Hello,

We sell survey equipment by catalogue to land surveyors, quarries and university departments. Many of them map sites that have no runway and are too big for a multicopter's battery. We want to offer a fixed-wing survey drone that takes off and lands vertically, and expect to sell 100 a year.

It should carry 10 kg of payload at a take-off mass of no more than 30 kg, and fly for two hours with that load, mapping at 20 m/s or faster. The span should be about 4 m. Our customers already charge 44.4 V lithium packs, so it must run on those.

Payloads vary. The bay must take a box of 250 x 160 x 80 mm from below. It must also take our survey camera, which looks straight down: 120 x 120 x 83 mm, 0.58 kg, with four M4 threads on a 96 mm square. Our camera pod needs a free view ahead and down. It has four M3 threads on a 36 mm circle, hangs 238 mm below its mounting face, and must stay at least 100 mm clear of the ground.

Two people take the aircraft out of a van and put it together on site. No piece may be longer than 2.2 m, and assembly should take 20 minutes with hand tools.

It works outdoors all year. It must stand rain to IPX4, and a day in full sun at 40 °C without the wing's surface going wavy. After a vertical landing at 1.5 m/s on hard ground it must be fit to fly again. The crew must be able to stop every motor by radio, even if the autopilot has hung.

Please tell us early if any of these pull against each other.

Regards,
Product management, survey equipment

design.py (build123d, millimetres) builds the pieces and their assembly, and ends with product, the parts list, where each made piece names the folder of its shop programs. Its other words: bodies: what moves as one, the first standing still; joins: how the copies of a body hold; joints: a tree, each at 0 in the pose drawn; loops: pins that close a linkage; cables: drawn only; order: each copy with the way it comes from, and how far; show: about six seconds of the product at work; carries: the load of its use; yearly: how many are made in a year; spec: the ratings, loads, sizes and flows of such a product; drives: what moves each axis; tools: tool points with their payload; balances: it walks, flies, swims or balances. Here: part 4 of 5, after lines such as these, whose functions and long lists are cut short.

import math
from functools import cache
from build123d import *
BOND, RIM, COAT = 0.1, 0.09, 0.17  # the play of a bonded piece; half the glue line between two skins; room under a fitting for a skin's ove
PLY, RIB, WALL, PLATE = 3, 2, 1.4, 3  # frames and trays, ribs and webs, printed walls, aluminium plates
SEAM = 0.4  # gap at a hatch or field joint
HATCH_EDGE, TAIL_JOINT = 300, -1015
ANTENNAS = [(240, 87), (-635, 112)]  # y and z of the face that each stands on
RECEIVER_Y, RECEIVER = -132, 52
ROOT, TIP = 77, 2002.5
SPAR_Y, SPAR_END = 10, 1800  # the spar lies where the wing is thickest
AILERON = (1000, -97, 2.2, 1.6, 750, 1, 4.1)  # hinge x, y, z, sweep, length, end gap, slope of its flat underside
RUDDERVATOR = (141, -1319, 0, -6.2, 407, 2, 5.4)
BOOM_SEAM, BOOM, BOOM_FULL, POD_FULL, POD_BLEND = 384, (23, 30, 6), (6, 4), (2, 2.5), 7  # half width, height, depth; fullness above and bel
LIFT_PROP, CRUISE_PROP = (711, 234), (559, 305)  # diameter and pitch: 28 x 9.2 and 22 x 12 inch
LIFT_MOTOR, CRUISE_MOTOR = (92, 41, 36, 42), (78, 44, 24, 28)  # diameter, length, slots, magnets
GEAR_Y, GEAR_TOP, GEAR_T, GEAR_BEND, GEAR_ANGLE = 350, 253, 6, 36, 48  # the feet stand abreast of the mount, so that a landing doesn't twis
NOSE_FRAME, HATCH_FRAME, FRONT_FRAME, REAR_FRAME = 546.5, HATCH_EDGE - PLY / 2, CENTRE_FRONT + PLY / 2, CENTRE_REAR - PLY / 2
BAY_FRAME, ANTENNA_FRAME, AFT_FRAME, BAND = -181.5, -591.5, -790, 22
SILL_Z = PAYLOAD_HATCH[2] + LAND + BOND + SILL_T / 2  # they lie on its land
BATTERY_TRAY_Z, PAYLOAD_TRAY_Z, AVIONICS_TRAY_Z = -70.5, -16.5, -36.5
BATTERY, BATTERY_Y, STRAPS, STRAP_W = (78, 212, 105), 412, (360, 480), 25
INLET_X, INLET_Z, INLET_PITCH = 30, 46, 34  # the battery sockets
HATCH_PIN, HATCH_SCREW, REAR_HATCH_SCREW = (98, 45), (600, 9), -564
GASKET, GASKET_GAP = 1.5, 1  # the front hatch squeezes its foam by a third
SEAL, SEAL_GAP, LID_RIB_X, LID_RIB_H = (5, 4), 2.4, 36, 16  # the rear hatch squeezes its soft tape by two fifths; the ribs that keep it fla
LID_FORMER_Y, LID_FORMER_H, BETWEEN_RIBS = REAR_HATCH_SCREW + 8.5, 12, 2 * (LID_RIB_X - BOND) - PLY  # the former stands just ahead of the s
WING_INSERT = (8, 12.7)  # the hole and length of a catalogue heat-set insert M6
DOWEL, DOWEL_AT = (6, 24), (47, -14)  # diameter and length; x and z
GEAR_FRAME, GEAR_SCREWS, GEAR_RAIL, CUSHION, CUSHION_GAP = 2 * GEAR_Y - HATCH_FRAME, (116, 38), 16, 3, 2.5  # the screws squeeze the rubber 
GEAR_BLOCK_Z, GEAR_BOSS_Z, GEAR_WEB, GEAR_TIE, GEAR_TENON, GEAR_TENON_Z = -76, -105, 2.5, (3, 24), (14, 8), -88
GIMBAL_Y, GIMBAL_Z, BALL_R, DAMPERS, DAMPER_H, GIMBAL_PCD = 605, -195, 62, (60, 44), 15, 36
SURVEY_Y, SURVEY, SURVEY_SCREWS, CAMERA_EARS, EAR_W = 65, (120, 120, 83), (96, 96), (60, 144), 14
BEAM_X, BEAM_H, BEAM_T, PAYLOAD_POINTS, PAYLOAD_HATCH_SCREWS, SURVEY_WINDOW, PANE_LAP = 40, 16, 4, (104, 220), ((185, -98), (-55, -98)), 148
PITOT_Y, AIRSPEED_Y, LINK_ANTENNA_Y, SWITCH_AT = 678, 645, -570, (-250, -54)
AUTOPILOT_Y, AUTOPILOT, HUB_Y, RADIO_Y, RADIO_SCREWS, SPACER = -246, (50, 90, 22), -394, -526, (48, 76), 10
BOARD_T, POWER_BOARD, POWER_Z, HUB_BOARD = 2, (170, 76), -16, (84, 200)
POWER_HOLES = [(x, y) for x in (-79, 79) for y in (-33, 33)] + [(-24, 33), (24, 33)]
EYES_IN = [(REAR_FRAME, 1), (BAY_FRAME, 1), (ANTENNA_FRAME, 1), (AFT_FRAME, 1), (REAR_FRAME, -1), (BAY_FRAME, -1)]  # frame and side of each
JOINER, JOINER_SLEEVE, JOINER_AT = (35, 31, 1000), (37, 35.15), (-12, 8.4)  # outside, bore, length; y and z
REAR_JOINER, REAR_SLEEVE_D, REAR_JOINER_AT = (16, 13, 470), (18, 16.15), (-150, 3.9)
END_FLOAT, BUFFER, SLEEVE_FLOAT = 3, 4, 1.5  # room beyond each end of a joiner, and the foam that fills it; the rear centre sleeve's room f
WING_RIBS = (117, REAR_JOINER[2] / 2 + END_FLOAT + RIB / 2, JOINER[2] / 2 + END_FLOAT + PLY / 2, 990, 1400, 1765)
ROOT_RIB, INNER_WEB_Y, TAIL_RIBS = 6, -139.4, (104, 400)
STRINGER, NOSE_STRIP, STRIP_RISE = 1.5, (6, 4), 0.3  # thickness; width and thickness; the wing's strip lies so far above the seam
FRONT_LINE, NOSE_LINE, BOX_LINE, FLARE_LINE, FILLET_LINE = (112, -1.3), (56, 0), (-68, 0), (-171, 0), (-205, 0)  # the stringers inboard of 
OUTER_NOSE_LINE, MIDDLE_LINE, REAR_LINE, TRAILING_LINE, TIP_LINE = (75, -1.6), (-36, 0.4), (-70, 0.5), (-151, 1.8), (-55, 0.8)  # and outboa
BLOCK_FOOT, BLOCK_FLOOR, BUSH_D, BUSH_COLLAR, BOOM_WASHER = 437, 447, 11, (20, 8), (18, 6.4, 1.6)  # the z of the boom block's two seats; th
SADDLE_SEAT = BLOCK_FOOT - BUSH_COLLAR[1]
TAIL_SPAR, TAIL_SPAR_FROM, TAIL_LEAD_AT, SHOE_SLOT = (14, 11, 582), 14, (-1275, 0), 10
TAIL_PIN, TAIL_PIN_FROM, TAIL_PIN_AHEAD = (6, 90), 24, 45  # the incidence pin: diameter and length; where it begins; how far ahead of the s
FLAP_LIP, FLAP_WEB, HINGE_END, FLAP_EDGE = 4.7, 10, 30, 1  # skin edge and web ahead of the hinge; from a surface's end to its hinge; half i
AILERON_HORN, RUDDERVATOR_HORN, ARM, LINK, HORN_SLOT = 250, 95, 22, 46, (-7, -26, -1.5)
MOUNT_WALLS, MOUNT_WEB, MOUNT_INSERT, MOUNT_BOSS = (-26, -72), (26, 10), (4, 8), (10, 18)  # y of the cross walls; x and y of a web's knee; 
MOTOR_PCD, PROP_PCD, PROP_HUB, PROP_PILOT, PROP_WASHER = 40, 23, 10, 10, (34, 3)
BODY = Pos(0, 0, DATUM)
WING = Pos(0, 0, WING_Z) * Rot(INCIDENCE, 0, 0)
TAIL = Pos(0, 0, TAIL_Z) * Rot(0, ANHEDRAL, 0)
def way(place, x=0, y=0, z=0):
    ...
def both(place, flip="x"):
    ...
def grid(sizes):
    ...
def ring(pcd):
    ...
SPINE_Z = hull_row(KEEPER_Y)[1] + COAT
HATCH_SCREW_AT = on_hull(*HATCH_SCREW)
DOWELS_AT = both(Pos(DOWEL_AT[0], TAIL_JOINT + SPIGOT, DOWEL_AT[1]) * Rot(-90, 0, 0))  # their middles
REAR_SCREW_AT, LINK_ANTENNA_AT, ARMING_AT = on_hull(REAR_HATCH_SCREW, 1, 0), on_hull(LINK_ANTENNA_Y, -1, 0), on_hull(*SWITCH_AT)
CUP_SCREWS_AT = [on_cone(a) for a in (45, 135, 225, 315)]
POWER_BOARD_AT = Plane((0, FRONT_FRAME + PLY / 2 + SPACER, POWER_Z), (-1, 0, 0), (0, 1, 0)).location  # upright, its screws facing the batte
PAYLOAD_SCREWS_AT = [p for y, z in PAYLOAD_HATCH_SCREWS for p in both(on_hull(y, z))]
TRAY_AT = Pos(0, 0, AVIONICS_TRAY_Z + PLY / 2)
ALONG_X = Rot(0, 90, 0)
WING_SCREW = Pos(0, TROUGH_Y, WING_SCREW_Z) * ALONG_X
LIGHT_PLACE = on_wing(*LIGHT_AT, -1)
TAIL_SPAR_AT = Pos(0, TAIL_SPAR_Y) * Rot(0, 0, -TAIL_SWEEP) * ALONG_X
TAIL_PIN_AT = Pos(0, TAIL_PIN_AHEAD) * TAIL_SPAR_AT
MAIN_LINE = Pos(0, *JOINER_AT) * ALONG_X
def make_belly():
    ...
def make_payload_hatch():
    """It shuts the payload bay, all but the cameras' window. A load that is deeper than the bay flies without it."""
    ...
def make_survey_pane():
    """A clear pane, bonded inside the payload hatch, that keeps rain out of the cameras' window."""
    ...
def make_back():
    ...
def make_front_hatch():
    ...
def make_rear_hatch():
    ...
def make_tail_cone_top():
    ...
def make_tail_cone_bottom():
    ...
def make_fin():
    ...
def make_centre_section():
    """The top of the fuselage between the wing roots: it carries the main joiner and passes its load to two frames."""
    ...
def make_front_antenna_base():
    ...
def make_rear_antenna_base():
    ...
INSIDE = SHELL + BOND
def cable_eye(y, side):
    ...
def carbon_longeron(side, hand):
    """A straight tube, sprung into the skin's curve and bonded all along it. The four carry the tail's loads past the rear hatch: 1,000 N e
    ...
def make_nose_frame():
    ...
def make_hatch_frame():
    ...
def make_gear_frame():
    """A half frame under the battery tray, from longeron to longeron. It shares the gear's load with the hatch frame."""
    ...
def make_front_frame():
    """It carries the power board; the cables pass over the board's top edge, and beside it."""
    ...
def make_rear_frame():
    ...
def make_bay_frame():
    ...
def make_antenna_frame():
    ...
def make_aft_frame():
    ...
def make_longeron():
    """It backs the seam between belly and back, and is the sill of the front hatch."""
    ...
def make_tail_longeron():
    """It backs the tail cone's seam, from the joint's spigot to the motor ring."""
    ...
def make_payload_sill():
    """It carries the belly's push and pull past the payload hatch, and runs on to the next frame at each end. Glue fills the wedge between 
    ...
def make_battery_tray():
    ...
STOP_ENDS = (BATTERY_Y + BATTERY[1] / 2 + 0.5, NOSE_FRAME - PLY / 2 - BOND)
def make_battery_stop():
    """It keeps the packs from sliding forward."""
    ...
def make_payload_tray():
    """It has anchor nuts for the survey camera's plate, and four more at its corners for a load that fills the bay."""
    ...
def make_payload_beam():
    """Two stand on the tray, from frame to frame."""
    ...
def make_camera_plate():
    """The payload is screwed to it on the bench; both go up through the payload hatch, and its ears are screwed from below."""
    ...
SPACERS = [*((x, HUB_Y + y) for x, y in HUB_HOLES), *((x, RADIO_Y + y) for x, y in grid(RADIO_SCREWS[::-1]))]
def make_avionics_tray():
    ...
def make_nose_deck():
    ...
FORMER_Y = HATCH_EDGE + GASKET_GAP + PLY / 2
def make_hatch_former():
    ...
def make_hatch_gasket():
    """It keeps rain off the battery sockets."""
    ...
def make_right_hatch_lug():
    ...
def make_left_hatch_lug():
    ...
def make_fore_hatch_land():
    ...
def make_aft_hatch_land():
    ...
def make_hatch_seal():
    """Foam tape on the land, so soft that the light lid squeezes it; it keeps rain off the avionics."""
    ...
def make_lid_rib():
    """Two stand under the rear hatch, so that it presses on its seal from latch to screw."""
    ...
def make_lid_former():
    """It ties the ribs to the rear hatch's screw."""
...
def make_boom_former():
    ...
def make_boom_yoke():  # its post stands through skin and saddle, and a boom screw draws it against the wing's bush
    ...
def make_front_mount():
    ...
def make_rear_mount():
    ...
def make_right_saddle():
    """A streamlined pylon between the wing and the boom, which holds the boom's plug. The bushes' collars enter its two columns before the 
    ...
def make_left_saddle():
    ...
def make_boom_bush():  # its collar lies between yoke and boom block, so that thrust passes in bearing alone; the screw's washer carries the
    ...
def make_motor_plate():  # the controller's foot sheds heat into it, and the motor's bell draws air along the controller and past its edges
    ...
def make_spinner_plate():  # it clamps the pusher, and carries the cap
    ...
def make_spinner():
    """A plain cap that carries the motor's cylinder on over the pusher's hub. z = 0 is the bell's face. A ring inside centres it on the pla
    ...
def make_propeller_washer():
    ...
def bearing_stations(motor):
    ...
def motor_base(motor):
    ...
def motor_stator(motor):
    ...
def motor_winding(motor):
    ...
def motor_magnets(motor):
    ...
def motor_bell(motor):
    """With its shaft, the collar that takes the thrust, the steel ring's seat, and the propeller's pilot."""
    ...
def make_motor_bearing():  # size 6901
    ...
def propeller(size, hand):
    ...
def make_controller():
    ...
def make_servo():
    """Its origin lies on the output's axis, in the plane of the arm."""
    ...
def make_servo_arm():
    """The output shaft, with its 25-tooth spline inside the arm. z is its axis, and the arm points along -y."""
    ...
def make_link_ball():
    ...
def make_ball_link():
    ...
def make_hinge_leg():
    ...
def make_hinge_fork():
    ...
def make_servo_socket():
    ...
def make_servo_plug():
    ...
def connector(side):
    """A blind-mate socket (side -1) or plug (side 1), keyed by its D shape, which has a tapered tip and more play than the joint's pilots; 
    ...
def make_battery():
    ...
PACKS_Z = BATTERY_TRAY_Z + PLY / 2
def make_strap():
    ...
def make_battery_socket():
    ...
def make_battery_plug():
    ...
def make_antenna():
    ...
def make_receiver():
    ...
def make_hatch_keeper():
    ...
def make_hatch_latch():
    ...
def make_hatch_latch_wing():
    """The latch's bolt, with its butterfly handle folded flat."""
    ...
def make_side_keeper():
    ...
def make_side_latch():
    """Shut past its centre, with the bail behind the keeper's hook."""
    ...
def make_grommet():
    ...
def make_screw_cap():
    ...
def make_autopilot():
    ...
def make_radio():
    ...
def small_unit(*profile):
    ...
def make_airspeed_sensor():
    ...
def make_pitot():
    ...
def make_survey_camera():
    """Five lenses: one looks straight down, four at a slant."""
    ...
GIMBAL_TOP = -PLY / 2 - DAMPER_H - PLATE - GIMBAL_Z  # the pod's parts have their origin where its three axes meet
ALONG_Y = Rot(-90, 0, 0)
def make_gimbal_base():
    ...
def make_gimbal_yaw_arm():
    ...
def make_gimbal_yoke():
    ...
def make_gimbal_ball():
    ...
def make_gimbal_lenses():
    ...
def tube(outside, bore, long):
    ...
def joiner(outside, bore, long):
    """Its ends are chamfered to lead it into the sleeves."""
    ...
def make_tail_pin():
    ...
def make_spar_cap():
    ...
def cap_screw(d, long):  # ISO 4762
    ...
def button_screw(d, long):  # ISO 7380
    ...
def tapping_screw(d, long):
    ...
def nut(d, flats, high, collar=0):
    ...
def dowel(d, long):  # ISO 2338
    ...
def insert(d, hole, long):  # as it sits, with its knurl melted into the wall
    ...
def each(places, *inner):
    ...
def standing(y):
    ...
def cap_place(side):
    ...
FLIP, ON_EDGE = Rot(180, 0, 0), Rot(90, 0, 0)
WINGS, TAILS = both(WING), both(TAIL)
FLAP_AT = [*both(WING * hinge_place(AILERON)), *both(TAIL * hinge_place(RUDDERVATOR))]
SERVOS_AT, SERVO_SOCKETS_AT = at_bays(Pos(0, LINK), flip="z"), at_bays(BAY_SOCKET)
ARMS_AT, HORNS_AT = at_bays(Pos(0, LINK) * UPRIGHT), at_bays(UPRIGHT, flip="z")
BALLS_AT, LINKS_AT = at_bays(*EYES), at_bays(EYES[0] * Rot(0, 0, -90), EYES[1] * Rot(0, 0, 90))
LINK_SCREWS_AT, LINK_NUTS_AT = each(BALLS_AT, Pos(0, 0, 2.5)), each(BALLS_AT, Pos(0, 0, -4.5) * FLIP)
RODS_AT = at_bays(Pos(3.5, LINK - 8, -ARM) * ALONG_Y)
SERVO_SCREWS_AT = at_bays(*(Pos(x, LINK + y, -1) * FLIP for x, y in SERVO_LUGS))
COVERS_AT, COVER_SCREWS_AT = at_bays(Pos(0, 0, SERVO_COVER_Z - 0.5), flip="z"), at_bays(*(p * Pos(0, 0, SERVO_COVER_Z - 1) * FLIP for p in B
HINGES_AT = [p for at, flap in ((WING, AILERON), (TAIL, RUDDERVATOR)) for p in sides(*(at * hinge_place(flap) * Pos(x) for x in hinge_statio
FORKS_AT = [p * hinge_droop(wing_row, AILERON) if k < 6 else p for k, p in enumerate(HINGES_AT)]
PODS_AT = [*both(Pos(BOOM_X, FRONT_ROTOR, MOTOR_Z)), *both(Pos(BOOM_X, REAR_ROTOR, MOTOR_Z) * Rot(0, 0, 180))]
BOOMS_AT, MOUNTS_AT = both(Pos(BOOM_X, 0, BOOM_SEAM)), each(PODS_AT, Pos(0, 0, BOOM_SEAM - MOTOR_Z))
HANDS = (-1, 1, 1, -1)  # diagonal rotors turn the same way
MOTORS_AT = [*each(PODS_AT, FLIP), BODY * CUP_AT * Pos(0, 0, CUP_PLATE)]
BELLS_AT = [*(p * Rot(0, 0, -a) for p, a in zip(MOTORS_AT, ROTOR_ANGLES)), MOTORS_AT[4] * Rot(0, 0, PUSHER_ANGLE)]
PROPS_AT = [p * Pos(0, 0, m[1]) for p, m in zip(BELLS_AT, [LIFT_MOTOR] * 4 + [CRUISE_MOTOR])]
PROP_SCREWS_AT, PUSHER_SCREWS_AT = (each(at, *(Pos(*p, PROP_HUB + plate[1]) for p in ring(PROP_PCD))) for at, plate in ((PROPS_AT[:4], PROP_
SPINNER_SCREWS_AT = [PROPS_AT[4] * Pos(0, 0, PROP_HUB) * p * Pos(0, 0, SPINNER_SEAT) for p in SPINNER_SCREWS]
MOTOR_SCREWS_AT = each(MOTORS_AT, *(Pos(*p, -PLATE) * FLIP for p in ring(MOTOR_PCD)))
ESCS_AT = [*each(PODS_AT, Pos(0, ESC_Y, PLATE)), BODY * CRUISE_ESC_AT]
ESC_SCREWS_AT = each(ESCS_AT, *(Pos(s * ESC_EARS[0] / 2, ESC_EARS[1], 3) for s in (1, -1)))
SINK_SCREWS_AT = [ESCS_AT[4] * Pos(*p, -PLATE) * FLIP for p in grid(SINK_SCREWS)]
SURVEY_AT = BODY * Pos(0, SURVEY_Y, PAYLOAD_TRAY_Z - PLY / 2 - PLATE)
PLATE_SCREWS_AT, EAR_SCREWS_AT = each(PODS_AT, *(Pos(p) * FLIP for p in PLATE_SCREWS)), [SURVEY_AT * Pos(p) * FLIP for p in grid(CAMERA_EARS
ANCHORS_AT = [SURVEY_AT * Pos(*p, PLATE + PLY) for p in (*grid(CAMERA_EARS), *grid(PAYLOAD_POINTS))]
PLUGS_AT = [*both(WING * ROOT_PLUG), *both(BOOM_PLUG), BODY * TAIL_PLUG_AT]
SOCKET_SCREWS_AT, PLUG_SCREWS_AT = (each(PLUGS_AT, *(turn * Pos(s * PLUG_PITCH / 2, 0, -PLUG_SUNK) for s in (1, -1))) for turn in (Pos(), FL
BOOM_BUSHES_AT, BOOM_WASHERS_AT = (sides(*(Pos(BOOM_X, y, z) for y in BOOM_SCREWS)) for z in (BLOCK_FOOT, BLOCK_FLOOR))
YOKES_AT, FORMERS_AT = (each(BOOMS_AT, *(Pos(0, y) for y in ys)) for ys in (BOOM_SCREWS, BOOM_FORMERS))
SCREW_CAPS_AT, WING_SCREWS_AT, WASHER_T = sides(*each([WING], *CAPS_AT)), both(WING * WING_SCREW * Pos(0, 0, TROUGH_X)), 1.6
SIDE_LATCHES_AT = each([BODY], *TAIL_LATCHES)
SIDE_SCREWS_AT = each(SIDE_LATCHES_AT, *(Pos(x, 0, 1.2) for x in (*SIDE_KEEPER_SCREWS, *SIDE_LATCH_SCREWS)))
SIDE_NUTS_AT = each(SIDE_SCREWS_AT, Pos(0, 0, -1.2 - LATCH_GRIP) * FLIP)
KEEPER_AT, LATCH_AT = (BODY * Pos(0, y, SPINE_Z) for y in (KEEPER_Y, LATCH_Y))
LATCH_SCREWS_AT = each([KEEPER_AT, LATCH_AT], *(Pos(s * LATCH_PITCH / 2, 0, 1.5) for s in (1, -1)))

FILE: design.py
HATCH_SCREWS_AT = [*both(BODY * HATCH_SCREW_AT), BODY * REAR_SCREW_AT, *each([BODY], *PAYLOAD_SCREWS_AT)]  # front, rear and payload hatch
GEAR_AT = Pos(0, GEAR_Y, GEAR_TOP - GEAR_T)
GEAR_SCREWS_AT, FEET_AT = [GEAR_AT * Pos(p) * FLIP for p in grid(GEAR_SCREWS)], both(GEAR_AT * FOOT_AT, "y")
INLETS_AT = both(BODY * Pos(INLET_X, HATCH_EDGE, INLET_Z) * ALONG_Y)
INLET_SCREWS_AT = each(INLETS_AT, *(Pos(s * INLET_PITCH / 2, 0, 2.5) for s in (1, -1)))
PACKS_AT = both(BODY * Pos(BATTERY[0] / 2 + 0.5, BATTERY_Y, PACKS_Z))
GIMBAL_AT = BODY * Pos(0, GIMBAL_Y, GIMBAL_Z)
DAMPERS_AT = [BODY * Pos(x, GIMBAL_Y + y, -PLY / 2) for x, y in grid(DAMPERS)]
GIMBAL_SCREWS_AT = [GIMBAL_AT * Pos(*p, GIMBAL_TOP + PLATE) for p in ring(GIMBAL_PCD)]
POWER_AT, HUB_AT, RADIO_AT = BODY * POWER_BOARD_AT, BODY * TRAY_AT * Pos(0, HUB_Y, SPACER), BODY * TRAY_AT * Pos(0, RADIO_Y, SPACER) * Rot(0, 0, 90)
AUTOPILOT_AT = BODY * TRAY_AT * Pos(0, AUTOPILOT_Y, 4)
SPACERS_AT = [*(BODY * TRAY_AT * Pos(p) for p in SPACERS), *(POWER_AT * Pos(*p, -SPACER) for p in POWER_HOLES)]
SPACER_SCREWS_AT = [*each(SPACERS_AT, Pos(0, 0, -PLY) * FLIP), *each(SPACERS_AT, Pos(0, 0, SPACER + BOARD_T))]
ANTENNAS_AT = [BODY * Pos(0, *at) for at in ANTENNAS]

LIGHTS_AT, TAIL_SPARS_AT, TAIL_PINS_AT = both(WING * LIGHT_PLACE), both(TAIL * TAIL_SPAR_AT * Pos(0, 0, TAIL_SPAR_FROM)), both(TAIL * TAIL_PIN_AT * Pos(0, 0, TAIL_PIN_FROM))
MAIN_AXIS, REAR_AXIS = WING * MAIN_LINE, WING * Pos(0, *REAR_JOINER_AT) * ALONG_X
SLEEVES = {"centre": (-ROOT, ROOT), "wing": (ROOT + SEAM, CRADLE_END), "rear centre": (-88, 88), "rear wing": (WING_RIBS[0] - 5, WING_RIBS[1] + RIB / 2)}


def sleeve(sizes, name):
    return tube(*sizes, SLEEVES[name][1] - SLEEVES[name][0])


def ribs_at(panel, x):
    return both(panel * Pos(x) * UPRIGHT, "z")


def webs_at(line):
    return both(WING * line_place(line) * ON_EDGE, "z")


if __name__ == "__main__":
    socket, plug, bearing, controller = connector(-1), connector(1), make_motor_bearing(), make_controller()
    long_tapper, short_tapper, m3_insert, lock_nut = tapping_screw(2.9, 9.5), tapping_screw(2.2, 6.5), insert(3, 4, 4), nut(3, 5.5, 2.4, 1.6)
    light = small_unit((0, -9), (6, -9), (6, COAT), (9, COAT), (9, 1.5), (6.5, 5), (3, 7), (0, 7.5))

    def copies(piece, places):
        return [place * piece for place in places]

    assembly = Compound(children=[
        BODY * make_belly(),  # Belly-1
        BODY * make_back(),  # Back-1
        BODY * make_front_hatch(),  # Front hatch-1
        BODY * make_rear_hatch(),  # Rear hatch-1
        *copies(make_lid_rib(), both(BODY * Pos(LID_RIB_X) * UPRIGHT, "z")),  # Lid rib
        standing(LID_FORMER_Y) * make_lid_former(),  # Lid former-1
        BODY * make_fore_hatch_land(),  # Fore hatch land-1
        BODY * make_aft_hatch_land(),  # Aft hatch land-1
        BODY * make_hatch_seal(),  # Hatch seal-1
        BODY * make_payload_hatch(),  # Payload hatch-1
        BODY * make_survey_pane(),  # Survey pane-1
        BODY * make_payload_land(),  # Payload land-1
        BODY * make_centre_section(),  # Centre section-1
        BODY * make_tail_cone_top(),  # Tail cone top-1
        BODY * make_tail_cone_bottom(),  # Tail cone bottom-1
        BODY * make_fin(),  # Fin-1
        standing(NOSE_FRAME) * make_nose_frame(),  # Nose frame-1
        standing(GEAR_FRAME) * make_gear_frame(),  # Gear frame-1
        standing(HATCH_FRAME) * make_hatch_frame(),  # Hatch frame-1
        standing(FRONT_FRAME) * make_front_frame(),  # Front frame-1
        standing(REAR_FRAME) * make_rear_frame(),  # Rear frame-1
        standing(BAY_FRAME) * make_bay_frame(),  # Bay frame-1
        standing(ANTENNA_FRAME) * make_antenna_frame(),  # Antenna frame-1
        standing(AFT_FRAME) * make_aft_frame(),  # Aft frame-1
        standing(FORMER_Y) * make_hatch_former(),  # Hatch former-1
        standing(FORMER_Y - PLY / 2 - GASKET / 2) * make_hatch_gasket(),  # Hatch gasket-1
        *copies(make_grommet(), [standing(y) * Pos(cable_eye(y, side)) for y, side in EYES_IN]),  # Grommet
        *copies(make_longeron(), both(BODY, "z")),  # Longeron
        *copies(make_tail_longeron(), both(BODY, "z")),  # Tail longeron
        *copies(make_payload_sill(), both(BODY * Pos(0, 0, SILL_Z), "z")),  # Payload sill
        BODY * carbon_longeron(1, 1),  # Right upper longeron-1
        BODY * carbon_longeron(1, -1),  # Left upper longeron-1
        BODY * carbon_longeron(-1, 1),  # Right lower longeron-1
        BODY * carbon_longeron(-1, -1),  # Left lower longeron-1
        BODY * make_nose_deck(),  # Nose deck-1
        BODY * Pos(0, 0, BATTERY_TRAY_Z) * make_battery_tray(),  # Battery tray-1
        BODY * Pos(0, sum(STOP_ENDS) / 2, PACKS_Z + BOND + PLY / 2) * make_battery_stop(),  # Battery stop-1
        BODY * Pos(0, 0, PAYLOAD_TRAY_Z) * make_payload_tray(),  # Payload tray-1
        *copies(make_payload_beam(), both(BODY * Pos(BEAM_X, (FRONT_FRAME + REAR_FRAME) / 2, PAYLOAD_TRAY_Z + PLY / 2 + BOND) * UPRIGHT, "z")),  # Payload beam
        BODY * Pos(0, 0, AVIONICS_TRAY_Z) * make_avionics_tray(),  # Avionics tray-1
        BODY * make_right_hatch_lug(),  # Right hatch lug-1
        BODY * make_left_hatch_lug(),  # Left hatch lug-1
        BODY * make_latch_block(),  # Latch block-1
        BODY * make_rear_carrier(),  # Rear carrier-1
        BODY * make_gear_block(),  # Gear block-1
        BODY * make_gear_pad(),  # Gear pad-1
        GEAR_AT * make_gear_bow(),  # Gear bow-1
        *copies(make_gear_foot(), FEET_AT),  # Gear foot
        *copies(make_gear_cushion(), both(Pos(GEAR_SCREWS[0] / 2, GEAR_Y, GEAR_TOP + CUSHION_GAP / 2))),  # Gear cushion
        *copies(cap_screw(5, 35), GEAR_SCREWS_AT),  # Gear screw
        *copies(small_unit((2.5, 0), (7.5, 0), (7.5, 1), (4.2, 1), (4.2, 5), (2.5, 5)), [BODY * Pos(x, GEAR_Y + y, GEAR_BOSS_Z) for x, y in grid(GEAR_SCREWS)]),  # Gear nut
        *copies(dowel(4, 12), both(BODY * Pos(HATCH_PIN[0], FORMER_Y + PLY / 2, HATCH_PIN[1]) * ON_EDGE)),  # Hatch pin
        *copies(button_screw(3, 6), each(HATCH_SCREWS_AT, Pos(0, 0, COAT))),  # Hatch screw
        *copies(m3_insert, each(HATCH_SCREWS_AT, Pos(0, 0, -INSIDE - 0.3))),  # Hatch insert
        KEEPER_AT * make_hatch_keeper(),  # Hatch keeper-1
        LATCH_AT * make_hatch_latch(),  # Hatch latch-1
        LATCH_AT * make_hatch_latch_wing(),  # Hatch latch wing-1
        *copies(long_tapper, LATCH_SCREWS_AT),  # Latch screw
        BODY * make_joint_socket(),  # Joint socket-1
        BODY * make_joint_spigot(),  # Joint spigot-1
        *copies(make_side_keeper(), SIDE_LATCHES_AT),  # Side keeper
        *copies(make_side_latch(), SIDE_LATCHES_AT),  # Side latch
        *copies(button_screw(3, 12), SIDE_SCREWS_AT),  # Side screw
        *copies(lock_nut, SIDE_NUTS_AT),  # Side nut
        *copies(dowel(*DOWEL), each([BODY], *(p * Pos(0, 0, -DOWEL[1] / 2) for p in DOWELS_AT))),  # Joint dowel
        BODY * make_tail_core(),  # Tail core-1
        BODY * make_controller_bridge(),  # Controller bridge-1
        BODY * make_motor_ring(),  # Motor ring-1
        BODY * CUP_AT * make_motor_cup(),  # Motor cup-1
        *copies(button_screw(3, 12), each([BODY], *CUP_SCREWS_AT)),  # Cup screw
        # Wings
        MAIN_AXIS * joiner(*JOINER),  # Main joiner-1
        REAR_AXIS * joiner(*REAR_JOINER),  # Rear joiner-1
        MAIN_AXIS * Pos(0, 0, SLEEVES["centre"][0]) * sleeve(JOINER_SLEEVE, "centre"),  # Centre sleeve-1
        REAR_AXIS * Pos(0, 0, SLEEVES["rear centre"][0]) * sleeve(REAR_SLEEVE_D, "rear centre"),  # Rear centre sleeve-1
        *copies(sleeve(JOINER_SLEEVE, "wing"), both(MAIN_AXIS * Pos(0, 0, SLEEVES["wing"][0]))),  # Wing sleeve
        *copies(sleeve(REAR_SLEEVE_D, "rear wing"), both(REAR_AXIS * Pos(0, 0, SLEEVES["rear wing"][0]))),  # Rear wing sleeve
        *copies(make_sleeve_stop(), both(REAR_AXIS * Pos(0, 0, WING_RIBS[1]))),  # Sleeve stop
        *copies(make_main_buffer(), both(MAIN_AXIS * Pos(0, 0, JOINER[2] / 2 + END_FLOAT - BUFFER / 2))),  # Main buffer
        *copies(make_rear_buffer(), both(REAR_AXIS * Pos(0, 0, REAR_JOINER[2] / 2 + END_FLOAT - BUFFER / 2))),  # Rear buffer
        WINGS[0] * make_right_wing_top(),  # Right wing top-1
        WINGS[0] * make_right_wing_bottom(),  # Right wing bottom-1
        WINGS[1] * make_left_wing_top(),  # Left wing top-1
        WINGS[1] * make_left_wing_bottom(),  # Left wing bottom-1
        WINGS[0] * liner(1, 1),  # Right top liner-1
        WINGS[0] * liner(-1, 1),  # Right bottom liner-1
        WINGS[1] * liner(1, -1),  # Left top liner-1
        WINGS[1] * liner(-1, -1),  # Left bottom liner-1
        *copies(make_wing_nose_strip(), both(WING * Pos(0, 0, STRIP_RISE), "z")),  # Wing nose strip
        *copies(make_front_stringer(), webs_at(FRONT_LINE)),  # Front stringer
        *copies(make_nose_stringer(), webs_at(NOSE_LINE)),  # Nose stringer
        *copies(make_box_stringer(), webs_at(BOX_LINE)),  # Box stringer
        *copies(make_flare_stringer(), webs_at(FLARE_LINE)),  # Flare stringer
        *copies(make_fillet_stringer(), webs_at(FILLET_LINE)),  # Fillet stringer
        *copies(make_outer_nose_stringer(), webs_at(OUTER_NOSE_LINE)),  # Outer nose stringer
        *copies(make_middle_stringer(), webs_at(MIDDLE_LINE)),  # Middle stringer
        *copies(make_rear_stringer(), webs_at(REAR_LINE)),  # Rear stringer
        *copies(make_trailing_stringer(), webs_at(TRAILING_LINE)),  # Trailing stringer
        *copies(make_tip_stringer(), webs_at(TIP_LINE)),  # Tip stringer
        *copies(make_spar_cap(), [*both(cap_place(-1)), *both(cap_place(1))]),  # Spar cap
        *copies(make_spar_web(), webs_at((SPAR_Y, 0))),  # Spar web
        *copies(make_inner_web(), webs_at((INNER_WEB_Y, 0))),  # Inner web
        *copies(make_aileron_web(), both(WING * flap_web_place(AILERON) * ON_EDGE, "z")),  # Aileron web
        *copies(make_root_rib(), ribs_at(WING, WING_RIBS[0])),  # Root rib
        *copies(make_inner_rib(), ribs_at(WING, WING_RIBS[1])),  # Inner rib
        *copies(make_joiner_rib(), ribs_at(WING, WING_RIBS[2])),  # Joiner rib
        *copies(make_inner_nose_rib(), ribs_at(WING, WING_RIBS[1])),  # Inner nose rib
        *copies(make_joiner_nose_rib(), ribs_at(WING, WING_RIBS[2])),  # Joiner nose rib
        *copies(make_aileron_rib(), ribs_at(WING, WING_RIBS[3])),  # Aileron rib
        *copies(make_servo_rib(), ribs_at(WING, WING_RIBS[4])),  # Servo rib
        *copies(make_tip_rib(), ribs_at(WING, WING_RIBS[5])),  # Tip rib
        WINGS[0] * make_right_root_block(),  # Right root block-1
        WINGS[1] * make_left_root_block(),  # Left root block-1
        WINGS[0] * make_right_sleeve_cradle(),  # Right sleeve cradle-1
        WINGS[1] * make_left_sleeve_cradle(),  # Left sleeve cradle-1
        WINGS[0] * make_right_boom_block(),  # Right boom block-1
        WINGS[1] * make_left_boom_block(),  # Left boom block-1
        WINGS[0] * make_right_wing_servo_frame(),  # Right wing servo frame-1
        WINGS[1] * make_left_wing_servo_frame(),  # Left wing servo frame-1
        *copies(tube(12, 6.4, WASHER_T), WING_SCREWS_AT),  # Wing washer
        *copies(cap_screw(6, 40), each(WING_SCREWS_AT, Pos(0, 0, WASHER_T))),  # Wing screw
        *copies(insert(6, *WING_INSERT), both(WING * WING_SCREW * Pos(0, 0, ROOT))),  # Wing insert
        LIGHTS_AT[0] * light,  # Green light-1
        LIGHTS_AT[1] * light,  # Red light-1
        # Tail panels
        TAILS[0] * make_right_tail_top(),  # Right tail top-1
        TAILS[0] * make_right_tail_bottom(),  # Right tail bottom-1
        TAILS[1] * make_left_tail_top(),  # Left tail top-1
        TAILS[1] * make_left_tail_bottom(),  # Left tail bottom-1
        *copies(tube(*TAIL_SPAR), TAIL_SPARS_AT),  # Tail spar
        *copies(make_tail_pin(), TAIL_PINS_AT),  # Tail pin
        *copies(make_tail_nose_strip(), both(TAIL, "z")),  # Tail nose strip
        *copies(make_tail_root_rib(), ribs_at(TAIL, TAIL_RIBS[0])),  # Tail root rib
        *copies(make_tail_rib(), ribs_at(TAIL, TAIL_RIBS[1])),  # Tail rib
        *copies(make_ruddervator_web(), both(TAIL * flap_web_place(RUDDERVATOR) * ON_EDGE, "z")),  # Ruddervator web
        TAILS[0] * make_right_tail_servo_frame(),  # Right tail servo frame-1
        TAILS[1] * make_left_tail_servo_frame(),  # Left tail servo frame-1
        TAILS[0] * make_right_tail_shoe(),  # Right tail shoe-1
        TAILS[1] * make_left_tail_shoe(),  # Left tail shoe-1
        # Control surfaces
        FLAP_AT[0] * make_right_aileron(),  # Right aileron-1
        FLAP_AT[1] * make_left_aileron(),  # Left aileron-1
        FLAP_AT[2] * make_right_ruddervator(),  # Right ruddervator-1
        FLAP_AT[3] * make_left_ruddervator(),  # Left ruddervator-1
        *copies(make_hinge_leg(), HINGES_AT),  # Hinge leg
        *copies(make_hinge_block(), each(HINGES_AT, Pos(0, FLAP_WEB - BOND) * ON_EDGE)),  # Hinge block
        *copies(make_hinge_fork(), FORKS_AT),  # Hinge fork
        *copies(make_horn(), HORNS_AT),  # Horn
        *copies(make_servo(), SERVOS_AT),  # Servo
        *copies(make_servo_arm(), ARMS_AT),  # Servo arm
        *copies(make_servo_socket(), SERVO_SOCKETS_AT),  # Servo socket
        *copies(make_servo_plug(), SERVO_SOCKETS_AT),  # Servo plug
        *copies(short_tapper, SERVO_SCREWS_AT),  # Servo screw
        *copies(make_servo_cover(), COVERS_AT),  # Servo cover
        *copies(short_tapper, COVER_SCREWS_AT),  # Cover screw
        *copies(small_unit((0, 0), (0, 16 - LINK), (1.5, 16 - LINK), (1.5, 0)), RODS_AT),  # Pushrod
        *copies(make_ball_link(), LINKS_AT),  # Ball link
        *copies(make_link_ball(), BALLS_AT),  # Link ball
        *copies(button_screw(3, 12), LINK_SCREWS_AT),  # Link screw
        *copies(lock_nut, LINK_NUTS_AT),  # Link nut
        # Booms and drives
        *copies(make_boom_top(), BOOMS_AT),  # Boom top
        *copies(make_boom_bottom(), BOOMS_AT),  # Boom bottom
        *copies(make_boom_tube(), BOOMS_AT),  # Boom tube
        *copies(make_boom_former(), FORMERS_AT),  # Boom former
        *copies(make_boom_yoke(), YOKES_AT),  # Boom yoke
        *copies(insert(6, *WING_INSERT), each(YOKES_AT, Pos(0, 0, SADDLE_SEAT - BOOM_SEAM))),  # Boom insert
        Pos() * make_right_saddle(),  # Right saddle-1
        Pos() * make_left_saddle(),  # Left saddle-1
        *copies(make_boom_bush(), BOOM_BUSHES_AT),  # Boom bush
        *copies(tube(*BOOM_WASHER), BOOM_WASHERS_AT),  # Boom washer
        *copies(cap_screw(6, 35), each(BOOM_WASHERS_AT, Pos(0, 0, BOOM_WASHER[2]))),  # Boom screw
        *copies(make_screw_cap(), SCREW_CAPS_AT),  # Screw cap
        *copies(make_front_mount(), MOUNTS_AT[:2]),  # Front mount
        *copies(make_rear_mount(), MOUNTS_AT[2:]),  # Rear mount
        *copies(insert(MOUNT_INSERT[0], MOUNT_INSERT[0] + 1, MOUNT_INSERT[1]), each(PLATE_SCREWS_AT, Pos(0, 0, -PLATE))),  # Mount insert
        *copies(make_motor_plate(), each(PODS_AT, Pos(0, 0, PLATE / 2))),  # Motor plate
        *copies(button_screw(4, 10), PLATE_SCREWS_AT),  # Plate screw
        *copies(motor_base(LIFT_MOTOR), MOTORS_AT[:4]),  # Lift motor base
        *copies(motor_stator(LIFT_MOTOR), MOTORS_AT[:4]),  # Lift motor stator
        *copies(motor_winding(LIFT_MOTOR), MOTORS_AT[:4]),  # Lift motor winding
        *copies(bearing, each(MOTORS_AT[:4], *(Pos(0, 0, z) for z in bearing_stations(LIFT_MOTOR)))),  # Lift motor bearing
        *copies(motor_bell(LIFT_MOTOR), BELLS_AT[:4]),  # Lift motor bell
        *copies(motor_magnets(LIFT_MOTOR), BELLS_AT[:4]),  # Lift motor magnets
        MOTORS_AT[4] * motor_base(CRUISE_MOTOR),  # Cruise motor base-1
        MOTORS_AT[4] * motor_stator(CRUISE_MOTOR),  # Cruise motor stator-1
        MOTORS_AT[4] * motor_winding(CRUISE_MOTOR),  # Cruise motor winding-1
        *copies(bearing, each(MOTORS_AT[4:], *(Pos(0, 0, z) for z in bearing_stations(CRUISE_MOTOR)))),  # Cruise motor bearing
        BELLS_AT[4] * motor_bell(CRUISE_MOTOR),  # Cruise motor bell-1
        BELLS_AT[4] * motor_magnets(CRUISE_MOTOR),  # Cruise motor magnets-1
        *copies(button_screw(4, 10), MOTOR_SCREWS_AT),  # Motor screw
        *copies(controller, ESCS_AT),  # Controller
        *copies(button_screw(3, 6), ESC_SCREWS_AT),  # Controller screw
        ESCS_AT[4] * make_controller_sink(),  # Controller sink-1
        *copies(button_screw(3, 8), SINK_SCREWS_AT),  # Bridge screw
        *copies(m3_insert, each(SINK_SCREWS_AT, Pos(0, 0, -PLATE))),  # Bridge insert

        *copies(propeller(LIFT_PROP, 1), [p for p, hand in zip(PROPS_AT, HANDS) if hand > 0]),  # Clockwise propeller
        *copies(propeller(LIFT_PROP, -1), [p for p, hand in zip(PROPS_AT, HANDS) if hand < 0]),  # Anticlockwise propeller
        PROPS_AT[4] * propeller(CRUISE_PROP, 1),  # Pusher propeller-1
        *copies(make_propeller_washer(), each(PROPS_AT[:4], Pos(0, 0, PROP_HUB))),  # Propeller washer
        *copies(cap_screw(3, 20), PROP_SCREWS_AT),  # Propeller screw
        PROPS_AT[4] * Pos(0, 0, PROP_HUB) * make_spinner_plate(),  # Spinner plate-1
        *copies(button_screw(3, 20), PUSHER_SCREWS_AT),  # Pusher screw
        PROPS_AT[4] * make_spinner(),  # Spinner-1
        *copies(button_screw(3, 8), SPINNER_SCREWS_AT),  # Spinner screw
        # Supply and avionics
        *copies(socket, PLUGS_AT),  # Socket
        *copies(plug, PLUGS_AT),  # Plug
        *copies(long_tapper, SOCKET_SCREWS_AT),  # Socket screw
        *copies(long_tapper, PLUG_SCREWS_AT),  # Plug screw
        *copies(make_battery(), PACKS_AT),  # Battery
        *copies(make_strap(), [BODY * Pos(0, y, PACKS_Z) for y in STRAPS]),  # Strap
        *copies(make_battery_socket(), INLETS_AT),  # Battery socket
        *copies(make_battery_plug(), INLETS_AT),  # Battery plug
        *copies(button_screw(3, 10), INLET_SCREWS_AT),  # Inlet screw
        *copies(lock_nut, each(INLET_SCREWS_AT, Pos(0, 0, -2.5 - PLY) * FLIP)),  # Inlet nut
        POWER_AT * make_power_board(),  # Power board-1
        HUB_AT * make_hub_board(),  # Hub board-1
        *copies(nut(3, 5.5, SPACER), SPACERS_AT),  # Spacer
        *copies(button_screw(3, 6), SPACER_SCREWS_AT),  # Spacer screw
        RADIO_AT * make_radio(),  # Radio-1
        AUTOPILOT_AT * Pos(0, 0, -2) * make_autopilot_pad(),  # Autopilot pad-1
        AUTOPILOT_AT * make_autopilot(),  # Autopilot-1
        BODY * Pos(0, RECEIVER_Y, SPINE_Z) * make_receiver(),  # Satellite receiver-1
        BODY * make_front_antenna_base(),  # Front antenna base-1
        BODY * make_rear_antenna_base(),  # Rear antenna base-1
        *copies(make_antenna(), ANTENNAS_AT),  # Heading antenna
        *copies(nut(8, 13, 4), each(ANTENNAS_AT, Pos(0, 0, -7) * FLIP)),  # Antenna nut
        BODY * LINK_ANTENNA_AT * small_unit((0, -10), (4, -10), (4, COAT), (9, COAT), (9, 3), (5, 14), (4, 100), (0, 103)),  # Link antenna-1
        BODY * ARMING_AT * small_unit((0, -18), (6, -18), (6, COAT), (7.5, COAT), (7.5, 1.6), (4.5, 1.6), (4.5, 2.6), (0, 2.6)),  # Arming switch-1
        BODY * Pos(0, PITOT_Y) * make_pitot(),  # Pitot-1
        BODY * Pos(0, AIRSPEED_Y, PLY / 2) * make_airspeed_sensor(),  # Airspeed sensor-1
        # Payload
        SURVEY_AT * make_survey_camera(),  # Survey camera-1
        SURVEY_AT * Pos(0, 0, PLATE / 2) * make_camera_plate(),  # Camera plate-1
        *copies(button_screw(4, 10), [SURVEY_AT * Pos(*p, PLATE) for p in grid(SURVEY_SCREWS)]),  # Camera screw
        *copies(button_screw(4, 12), EAR_SCREWS_AT),  # Ear screw
        *copies(small_unit((2, 0), (6, 0), (6, 0.8), (3.5, 0.8), (3.5, 4), (2, 4)), ANCHORS_AT),  # Anchor nut
        *copies(small_unit((1.5, 0), (6, 0), (6, -3), (4.5, -DAMPER_H / 2), (6, 3 - DAMPER_H), (6, -DAMPER_H), (1.5, -DAMPER_H), (1.5, -DAMPER_H - 4), (0, -DAMPER_H - 4), (0, -6), (1.5, -6)), DAMPERS_AT),  # Damper
        *copies(button_screw(3, 8), each(DAMPERS_AT, Pos(0, 0, PLY))),  # Damper screw
        GIMBAL_AT * Pos(0, 0, GIMBAL_TOP + PLATE / 2) * make_gimbal_plate(),  # Gimbal plate-1
        *copies(button_screw(3, 8), GIMBAL_SCREWS_AT),  # Gimbal screw
        GIMBAL_AT * make_gimbal_base(),  # Gimbal base-1
        GIMBAL_AT * make_gimbal_yaw_arm(),  # Gimbal yaw arm-1
        GIMBAL_AT * make_gimbal_yoke(),  # Gimbal yoke-1
        GIMBAL_AT * make_gimbal_ball(),  # Gimbal ball-1
        GIMBAL_AT * make_gimbal_lenses(),  # Gimbal lenses-1
    ])


# ---------------------------------------------------------------- the product

SIDES, FLAPS = ("Right", "Left"), ("Right aileron", "Left aileron", "Right ruddervator", "Left ruddervator")
SERVO_FRAMES = ("Right wing servo frame", "Left wing servo frame", "Right tail servo frame", "Left tail servo frame")
ROTORS = ("front right rotor", "front left rotor", "rear right rotor", "rear left rotor", "pusher")
PROPELLERS = ("Anticlockwise propeller-1", "Clockwise propeller-1", "Clockwise propeller-2", "Anticlockwise propeller-2", "Pusher propeller-1")
WHITE, WHITE_PAINT, BLACK = "#e9eeee plastic", "#e9eeee paint", "black plastic"
UP, DOWN, AHEAD, ASTERN = (0, 0, 1), (0, 0, -1), (0, 1, 0), (0, -1, 0)


def xyz(v):
    return [round(c, 4) for c in v]


def names(piece, count, group=0):
    """The group-th run of count copies."""
    return [f"{piece}-{group * count + k + 1}" for k in range(count)]


def handed(*pieces):
    return [f"{side} {piece}" for piece in pieces for side in SIDES]


def made(material, finish, *pieces):
    return {p: {"folder": p.lower().replace(" ", "_"), "material": material, "finish": finish} for p in pieces}


def bought(name, finish, material, grams, **more):
    return {"bought": name, "finish": finish, "material": material, "grams": grams, **more}


def standard(name, *pieces):
    return {p: {"bought": name} for p in pieces}


def thread(d, start, end, male=False):
    return {"male": male, "d": d, "pitch": {3: 0.5, 4: 0.7, 5: 0.8, 6: 1, 8: 1.25}[d], "from": xyz(start), "to": xyz(end)}


def motor_pieces(kind, motor, name, grams):
    aluminium, black = "aluminium 6061-T6", "black paint"
    return {f"{kind} motor base": bought(name, black, aluminium, grams[0], threads=[thread(4, (*p, 0), (*p, 7)) for p in ring(MOTOR_PCD)]),
            f"{kind} motor stator": bought(name, "steel", "electrical steel M270-35A", grams[1]),
            f"{kind} motor winding": bought(name, "copper", "copper", grams[2]),
            f"{kind} motor bearing": bought(name, "steel", "bearing steel 100Cr6", 11),
            f"{kind} motor bell": bought(name, black, aluminium, grams[3], threads=[thread(3, (*p, motor[1]), (*p, motor[1] - 9)) for p in ring(PROP_PCD)]),
            f"{kind} motor magnets": bought(name, "nickel", "mild steel S235", grams[4])}


def motor_part(k, part):
    return f"Lift motor {part}-{k + 1}" if k < 4 else f"Cruise motor {part}-1"


def mount(k):
    return f"{'Front' if k < 2 else 'Rear'} mount-{k % 2 + 1}"


def motor_copies(k):
    return [*(motor_part(k, p) for p in ("base", "stator", "winding", "bell", "magnets")), *(names("Lift motor bearing", 2, k) if k < 4 else names("Cruise motor bearing", 2))]


SERVO, GIMBAL = "wing servo 15 mm, brushless, steel gears 300:1, 7.4 V, 2.4 N m", "camera pod 12 V 15 W with a brushless gimbal motor on each of three axes, serial control and video by Ethernet"
STRINGERS = [f"{name} stringer" for name in ("Front", "Nose", "Box", "Flare", "Fillet", "Outer nose", "Middle", "Rear", "Trailing", "Tip")]
CARBON, GLASS_TUBE = ("#1b1c1e plastic", "carbon fibre"), ("#b9c49a plastic", "glass fibre")
pieces = {
    **made("ASA", WHITE, "Belly", "Back", "Front hatch", "Rear hatch", "Payload hatch", "Tail cone top", "Tail cone bottom", "Servo cover", *handed("wing top", "wing bottom", "tail top", "tail bottom"),
           "Boom top", "Boom bottom"),
    **made("PA12", WHITE, "Centre section", "Fin", "Gear pad", "Gear foot", "Controller bridge", *handed("root block", "saddle", "tail shoe", "wing servo frame", "tail servo frame")),
    **made("PA12", "dark grey plastic", "Fore hatch land", "Aft hatch land", "Payload land", "Latch block", "Rear carrier", "Gear block", "Joint socket", "Joint spigot", "Tail core", "Motor ring",
           "Boom yoke", "Boom former", "Front mount", "Rear mount", "Hinge block", *handed("hatch lug", "boom block", "sleeve cradle")),
    **made("PA12", BLACK, "Front antenna base", "Rear antenna base", "Spinner"),
    **made("plywood", "plywood", "Nose frame", "Gear frame", "Hatch frame", "Front frame", "Rear frame", "Bay frame", "Antenna frame", "Aft frame", "Hatch former", "Longeron", "Nose deck",
           "Battery tray", "Battery stop", "Payload tray", "Payload beam", "Avionics tray", "Spar web", "Inner web", "Aileron web", "Ruddervator web", "Root rib", "Inner rib", "Joiner rib", "Aileron rib",
           "Servo rib", "Tip rib", "Tail root rib", "Tail rib", "Sleeve stop",
           "Lid rib", "Tail longeron", "Wing nose strip", "Tail nose strip", "Inner nose rib", "Joiner nose rib", *STRINGERS),
    **made("cedar", WHITE_PAINT, *FLAPS),
    **made("aluminium 6061-T6", "aluminium", "Horn", "Motor plate", "Camera plate", "Gimbal plate", "Boom bush", "Spinner plate"),
    **made("aluminium 6061-T6", "black paint", "Motor cup", "Propeller washer"),
    **made("aluminium 6063-T6", "aluminium", "Controller sink"),
    **made("aluminium 7075-T6", WHITE_PAINT, "Gear bow"),
    **made("foam", "dark grey foam", "Autopilot pad", "Hatch gasket", "Main buffer", "Rear buffer"),
    **made("rubber EPDM", "black rubber", "Gear cushion"),
    **made("PC", "#cfe0e6 plastic", "Survey pane"),  # clear
    **made("FR4", "green", "Power board", "Hub board"),
    **made("plywood", "plywood", "Lid former", "Payload sill"),
    **motor_pieces("Lift", LIFT_MOTOR, "brushless outrunner motor 92 x 41, stator 81 x 18, 140 rpm/V, 44 V, 2.6 kW", (61, 138, 108, 115, 84)),
    **motor_pieces("Cruise", CRUISE_MOTOR, "brushless outrunner motor 78 x 44, ventilated, stator 67 x 21, 170 rpm/V, 44 V, 2.7 kW", (57, 90, 71, 83, 41)),
    "Clockwise propeller": bought("carbon propeller 28 x 9.2 inch, CW", *CARBON, 85),
    "Anticlockwise propeller": bought("carbon propeller 28 x 9.2 inch, CCW", *CARBON, 85),
    "Pusher propeller": bought("carbon propeller 22 x 12 inch, pusher", *CARBON, 70),
    "Controller": bought("brushless speed controller 12S, 80 A, sealed to IP55, supply current limited to 60 A, opto-isolated input", "black paint", "aluminium 6061-T6", 95),
    "Servo": bought(SERVO, "red paint", "aluminium 6061-T6", 40),
    "Servo arm": bought(SERVO, "aluminium", "aluminium 6061-T6", 4),
    "Ball link": bought("ball link M3", BLACK, "PA6-GF30", 0.7, threads=[thread(3, (0, 17, 0), (0, 7, 0))]),
    "Link ball": bought("ball link M3", "brass", "brass C360", 0.6),
    "Hinge leg": bought("pinned hinge point 4 mm", "white plastic", "PA6", 0.35),
    "Hinge fork": bought("pinned hinge point 4 mm", "white plastic", "PA6", 0.35),
    "Main joiner": bought("roll-wrapped carbon tube 35 x 31 x 1000", *CARBON, 320),
    "Rear joiner": bought("roll-wrapped carbon tube 16 x 13 x 470", *CARBON, 50),
    "Boom tube": bought("roll-wrapped square carbon tube 25 x 25 x 1, 1185 long", *CARBON, 172),
    **{name: bought("pultruded carbon tube 8 x 6 x 880", *CARBON, 30) for name in handed("upper longeron")},
    **{name: bought("pultruded carbon tube 6 x 4 x 880", *CARBON, 21) for name in handed("lower longeron")},
    "Tail spar": bought("roll-wrapped carbon tube 14 x 11 x 582", *CARBON, 53),
    "Spar cap": bought("pultruded carbon strip 12 x 2", *CARBON, 64),
    "Tail pin": bought("pultruded carbon rod 6 x 90", *CARBON, 4),
    **{name: bought("cured carbon sheet 0.5 thick, fibres at 45 degrees, in strips 160 x 520", *CARBON, 64) for name in handed("top liner", "bottom liner")},
    "Centre sleeve": bought("glass fibre tube 37 x 35.15", *GLASS_TUBE, 29),
    "Wing sleeve": bought("glass fibre tube 37 x 35.15, long", *GLASS_TUBE, 80),
    "Rear centre sleeve": bought("glass fibre tube 18 x 16.15, long", *GLASS_TUBE, 16),
    "Rear wing sleeve": bought("glass fibre tube 18 x 16.15", *GLASS_TUBE, 12),
    "Hatch seal": bought("self-adhesive semi-closed-cell EPDM foam tape 5 x 4, extra soft, 4 kPa at 40% squeeze", "dark grey foam", "foam", 2),
    "Servo socket": bought("three-pin servo socket, 5 A", BLACK, "PA6", 1),
    "Servo plug": bought("three-pin servo plug, 5 A", BLACK, "PA6", 0.5),
    **{name: bought(f"knurled heat-set insert M6 x {WING_INSERT[1]}, for a hole of {WING_INSERT[0]}", "brass", "brass C360", 3, threads=[thread(6, (0, 0, 0), (0, 0, -WING_INSERT[1]))])
       for name in ("Wing insert", "Boom insert")},
    "Gear nut": bought("self-locking anchor nut M5, bonded", "stainless steel", "stainless steel 304", 2.4, threads=[thread(5, (0, 0, 0), (0, 0, 5))]),
    "Boom washer": bought("large washer ISO 7093 M6", "stainless steel", "stainless steel 304", 2.8),
    "Grommet": bought("push-in cable grommet, bore 13, for a 17 mm hole in a 3 mm panel", "black rubber", "rubber", 0.9),
    "Anchor nut": bought("self-locking anchor nut M4, bonded", "stainless steel", "stainless steel 304", 1.5, threads=[thread(4, (0, 0, 0), (0, 0, 4))]),
    "Spacer": bought("hexagon spacer M3 x 10, tapped through", "aluminium", "aluminium 6061-T6", 0.5, threads=[thread(3, (0, 0, 0), (0, 0, SPACER))]),
    "Screw cap": bought("silicone blanking plug for a 33 mm hole", "#e9eeee rubber", "silicone", 3),
    "Hatch keeper": bought("keeper for a butterfly latch", "blackened steel", "stainless steel 304", 8),
    "Hatch latch": bought("sprung butterfly latch 39 mm", "blackened steel", "stainless steel 304", 12),
    "Hatch latch wing": bought("sprung butterfly latch 39 mm", "stainless steel", "stainless steel 304", 11),
    "Side keeper": bought("keeper for a toggle latch, for M3 screws", "blackened steel", "stainless steel 304", 5),
    "Side latch": bought("adjustable toggle latch 48 mm with safety catch, for M3 screws, holds 900 N", "blackened steel", "stainless steel 304", 11),
    "Socket": bought("self-aligning sealed socket, 2 x 120 A and 9 x 5 A", BLACK, "PBT-GF30", 22),
    "Plug": bought("self-aligning sealed plug, 2 x 120 A and 9 x 5 A", BLACK, "PBT-GF30", 22),
    "Battery": bought("semi-solid lithium battery 12S 44.4 V 25 Ah, with protection board, fuse and thermistor", "#30507a plastic", "PVC", 3750),
    "Strap": bought("hook-and-loop battery strap 25 mm", "black fabric", "fabric", 14),
    "Battery socket": bought("anti-spark panel socket 150 A", "yellow plastic", "PA6", 14),
    "Battery plug": bought("anti-spark plug 150 A", "yellow plastic", "PA6", 14),
    "Autopilot": bought("autopilot with two-antenna RTK receiver, 5 V 3 W", "dark grey paint", "aluminium 6061-T6", 110),
    "Radio": bought("data and video radio 12 V 8 W, with Ethernet, a serial port and a stop output", "black paint", "aluminium 6061-T6", 120),
    "Satellite receiver": bought("satellite receiver with compass, 5 V", BLACK, "ABS", 45),
    "Heading antenna": bought("helical RTK antenna 39 x 60", BLACK, "ABS", 30, threads=[thread(8, (0, 0, 0), (0, 0, -14), True)]),
    "Link antenna": bought("whip antenna 1.4 GHz", BLACK, "ABS", 18),
    "Arming switch": bought("latching push switch 12 mm, sealed, two changeover poles, 60 V", "red plastic", "PC", 6),
    "Pitot": bought("pitot-static probe 6 mm", "aluminium", "aluminium 6061-T6", 10),
    "Airspeed sensor": bought("differential pressure sensor 5 V", BLACK, "ABS", 12),
    "Green light": bought("navigation light 12 V 1 W, green", "#20b050 plastic", "PC", 5),
    "Red light": bought("navigation light 12 V 1 W, red", "#d02020 plastic", "PC", 5),
    "Survey camera": bought("five-lens oblique survey camera 12 V", "dark grey paint", "aluminium 6061-T6", 580, threads=[thread(4, (*p, 0), (*p, -10)) for p in grid(SURVEY_SCREWS)]),
    "Damper": bought("silicone vibration mount 12 x 15, M3 stud and M3 thread", "#4070c0 rubber", "silicone", 4, threads=[thread(3, (0, 0, 0), (0, 0, -6)), thread(3, (0, 0, -DAMPER_H), (0, 0, -DAMPER_H - 4), True)]),
    "Gimbal base": bought(GIMBAL, "black paint", "aluminium 6061-T6", 150, threads=[thread(3, (*p, GIMBAL_TOP), (*p, GIMBAL_TOP - 8)) for p in ring(GIMBAL_PCD)]),
    "Gimbal yaw arm": bought(GIMBAL, "grey paint", "aluminium 6061-T6", 190),
    "Gimbal yoke": bought(GIMBAL, "grey paint", "aluminium 6061-T6", 150),
    "Gimbal ball": bought(GIMBAL, "grey paint", "aluminium 6061-T6", 570),
    "Gimbal lenses": bought(GIMBAL, "#0c1a22 plastic", "glass", 40),
    **standard("TAPPING 2.9x9.5", "Latch screw", "Socket screw", "Plug screw"),
    **standard("TAPPING 2.2x6.5", "Servo screw", "Cover screw"),
    **standard("ISO7380 M3x6", "Hatch screw", "Controller screw", "Spacer screw"), **standard("ISO7380 M3x8", "Damper screw", "Gimbal screw", "Bridge screw", "Spinner screw"),
    **standard("ISO7380 M3x10", "Inlet screw"), **standard("ISO7380 M3x12", "Cup screw", "Link screw", "Side screw"),
    **standard("ISO7380 M3x20", "Pusher screw"), **standard("ISO7380 M4x12", "Ear screw"), **standard("ISO7380 M4x10", "Motor screw", "Plate screw", "Camera screw"), **standard("ISO4762 M3x20", "Propeller screw"),
    **standard("ISO4762 M5x35", "Gear screw"), **standard("ISO4762 M6x35", "Boom screw"), **standard("ISO4762 M6x40", "Wing screw"), **standard("ISO7089 M6", "Wing washer"),
    **standard("ISO10511 M3", "Link nut", "Inlet nut", "Side nut"), **standard("ISO4035 M8", "Antenna nut"),
    **standard("INSERT M3x4", "Hatch insert", "Bridge insert"), **standard("INSERT M4x8", "Mount insert"),
    **standard("ISO2338 4x12", "Hatch pin"), **standard("ISO2338 6x24", "Joint dowel"), **standard("ROD M3x30", "Pushrod"),
}
pieces["Propeller screw"]["finish"] = pieces["Spinner screw"]["finish"] = "blackened steel"

# A servo's own hinge and its pushrod's have no range: they follow the control surface through the parallelogram
bodies, joints, loops, drives, joins = {"frame": []}, [], [], [], []


def hinge(name, on, place, axis, copies, limits=None):
    bodies[name] = copies
    joints.append({"name": name, "type": "hinge", "on": on, "moves": name, "at": xyz(place.position), "axis": xyz(way(place, *axis)), **({"range": limits} if limits else {})})


# Flying with its full 10 kg, it hovers at 3,800 rpm and 2.7 N m. At 60 A from the packs a lift rotor makes 5,000 rpm and 137 N, which takes 39 V: together 1.7 times the weight.
HUB_SCREWS = [*(names("Propeller screw", 4, k) for k in range(4)), names("Pusher screw", 4)]
for k, rotor in enumerate(ROTORS):
    clamp = [f"Propeller washer-{k + 1}"] if k < 4 else ["Spinner plate-1", "Spinner-1", *names("Spinner screw", 2)]
    hinge(rotor, "frame", MOTORS_AT[k], UP, [motor_part(k, "bell"), motor_part(k, "magnets"), PROPELLERS[k], *clamp, *HUB_SCREWS[k]])
    rated, peak, rpm = (3, 4.6, 5000) if k < 4 else (1.5, 3.8, 7000)  # each peak is 68 A in the windings; the pusher takes its peak at 6,100 rpm, standing still
    drives.append({"joint": rotor, "by": [motor_part(k, "base"), motor_part(k, "bell")], "rated": rated, "peak": peak, "speed": 6 * rpm})
for k, flap in enumerate(FLAPS):
    name, throw, eye = flap.lower(), 20 if k < 2 else 25, lambda end: [f"{p}-{2 * k + end}" for p in ("Link ball", "Link screw", "Link nut")]
    hinge(name, "frame", FLAP_AT[k], (1, 0, 0), [f"{flap}-1", f"Horn-{k + 1}", *names("Hinge fork", 3, k), *eye(1)], [-throw, throw])
    hinge(f"{name} servo", "frame", ARMS_AT[k], UP, [f"Servo arm-{k + 1}", *eye(2)])
    hinge(f"{name} pushrod", f"{name} servo", BALLS_AT[2 * k + 1], UP, [f"Pushrod-{k + 1}", *names("Ball link", 2, k)])
    loops.append({"between": [f"{name} pushrod", name], "at": xyz(BALLS_AT[2 * k].position), "axis": xyz(way(BALLS_AT[2 * k], z=1))})
    drives.append({"joint": name, "by": [f"Servo-{k + 1}", f"Servo arm-{k + 1}"], "rated": 0.7, "peak": 2.4, "speed": 400})
GIMBAL_PARTS = ["Gimbal base-1", "Gimbal yaw arm-1", "Gimbal yoke-1", "Gimbal ball-1", "Gimbal lenses-1"]
hinge("pod yaw", "frame", GIMBAL_AT, UP, GIMBAL_PARTS[1:2])
hinge("pod roll", "pod yaw", GIMBAL_AT, AHEAD, GIMBAL_PARTS[2:3], [-45, 45])
hinge("pod pitch", "pod roll", GIMBAL_AT, (1, 0, 0), GIMBAL_PARTS[3:], [-120, 40])
drives += [{"joint": f"pod {axis}", "by": GIMBAL_PARTS[k:k + 2], "rated": 0.25, "peak": 0.6, "speed": 120} for k, axis in enumerate(("yaw", "roll", "pitch"))]


def join(how, first, *others):
    copy = lambda name: name if name[-1].isdigit() else f"{name}-1"
    joins.extend([copy(first), copy(other), how] for other in others)


FRAMES = ["Hatch frame", "Front frame", "Rear frame", "Bay frame", "Antenna frame", "Aft frame"]
join("glue", "Belly", "Back", "Nose frame", "Gear frame", "Nose deck", *FRAMES, *names("Longeron", 2), "Gear block", "Gear pad", "Payload land", "Joint socket")
join("glue", "Belly", "Link antenna", "Arming switch")  # each is bedded in sealant under its own panel nut
join("glue", "Back", *FRAMES, *names("Longeron", 2), "Fore hatch land", "Aft hatch land", "Rear carrier", "Joint socket", "Centre section", "Front antenna base", "Rear antenna base")
join("glue", "Back", *handed("upper longeron"))
join("glue", "Belly", *handed("lower longeron"))
join("glue", "Back", "Satellite receiver")  # mounting tape, which peels off
join("glue", "Battery tray", "Nose frame", "Gear frame", "Hatch frame", "Battery stop")
join("glue", "Payload tray", "Front frame", "Rear frame", *names("Payload beam", 2), *names("Anchor nut", 8))
join("glue", "Avionics tray", "Bay frame", "Antenna frame", "Autopilot pad")
join("glue", "Autopilot pad", "Autopilot")  # mounting tape
join("glue", "Nose deck", "Nose frame", *handed("hatch lug"), "Pitot", "Airspeed sensor")
join("glue", "Centre section", "Front frame", "Rear frame", "Centre sleeve")
join("glue", "Rear carrier", "Rear frame", "Bay frame", "Rear centre sleeve")
join("glue", "Gear block", "Gear frame", "Hatch frame", *names("Gear nut", 4))
join("glue", "Hatch former", "Front hatch", "Hatch gasket", *names("Hatch pin", 2))
join("glue", "Payload land", "Front frame", "Rear frame")
for n in (1, 2):
    join("glue", f"Payload sill-{n}", "Belly", "Payload land", *FRAMES[:4])
join("glue", "Hatch seal", "Fore hatch land", "Aft hatch land")
join("glue", "Payload hatch", "Survey pane")
join("glue", "Rear hatch", "Latch block", "Lid former", *names("Lid rib", 2))
join("glue", "Latch block", *names("Lid rib", 2))
join("glue", "Lid former", *names("Lid rib", 2))
join("glue", "Gear bow", *names("Gear foot", 2), *names("Gear cushion", 2))
join("glue", "Tail cone bottom", "Tail cone top", "Joint spigot", "Tail core", "Controller bridge", "Motor ring", *names("Tail longeron", 2))
join("glue", "Tail cone top", "Joint spigot", "Tail core", "Motor ring", "Fin", *names("Tail longeron", 2))
join("glue", "Joint spigot", *names("Joint dowel", 2))
for k in range(6):
    join("glue", ("Joint socket", "Joint spigot")[k % 2], *names("Side nut", 2, k))
# The knurled inserts are melted in, not pressed
join("press", "Centre section", *names("Wing insert", 2))
join("press", "Controller bridge", *names("Bridge insert", 4))
join("press", "Aft hatch land", "Hatch insert-3")
join("press", "Payload land", *names("Hatch insert", 7)[3:])
BOX_RIBS, NOSE_RIBS, OUTER_RIBS = ("Root rib", "Inner rib", "Joiner rib"), ("Inner nose rib", "Joiner nose rib"), ("Aileron rib", "Servo rib", "Tip rib")
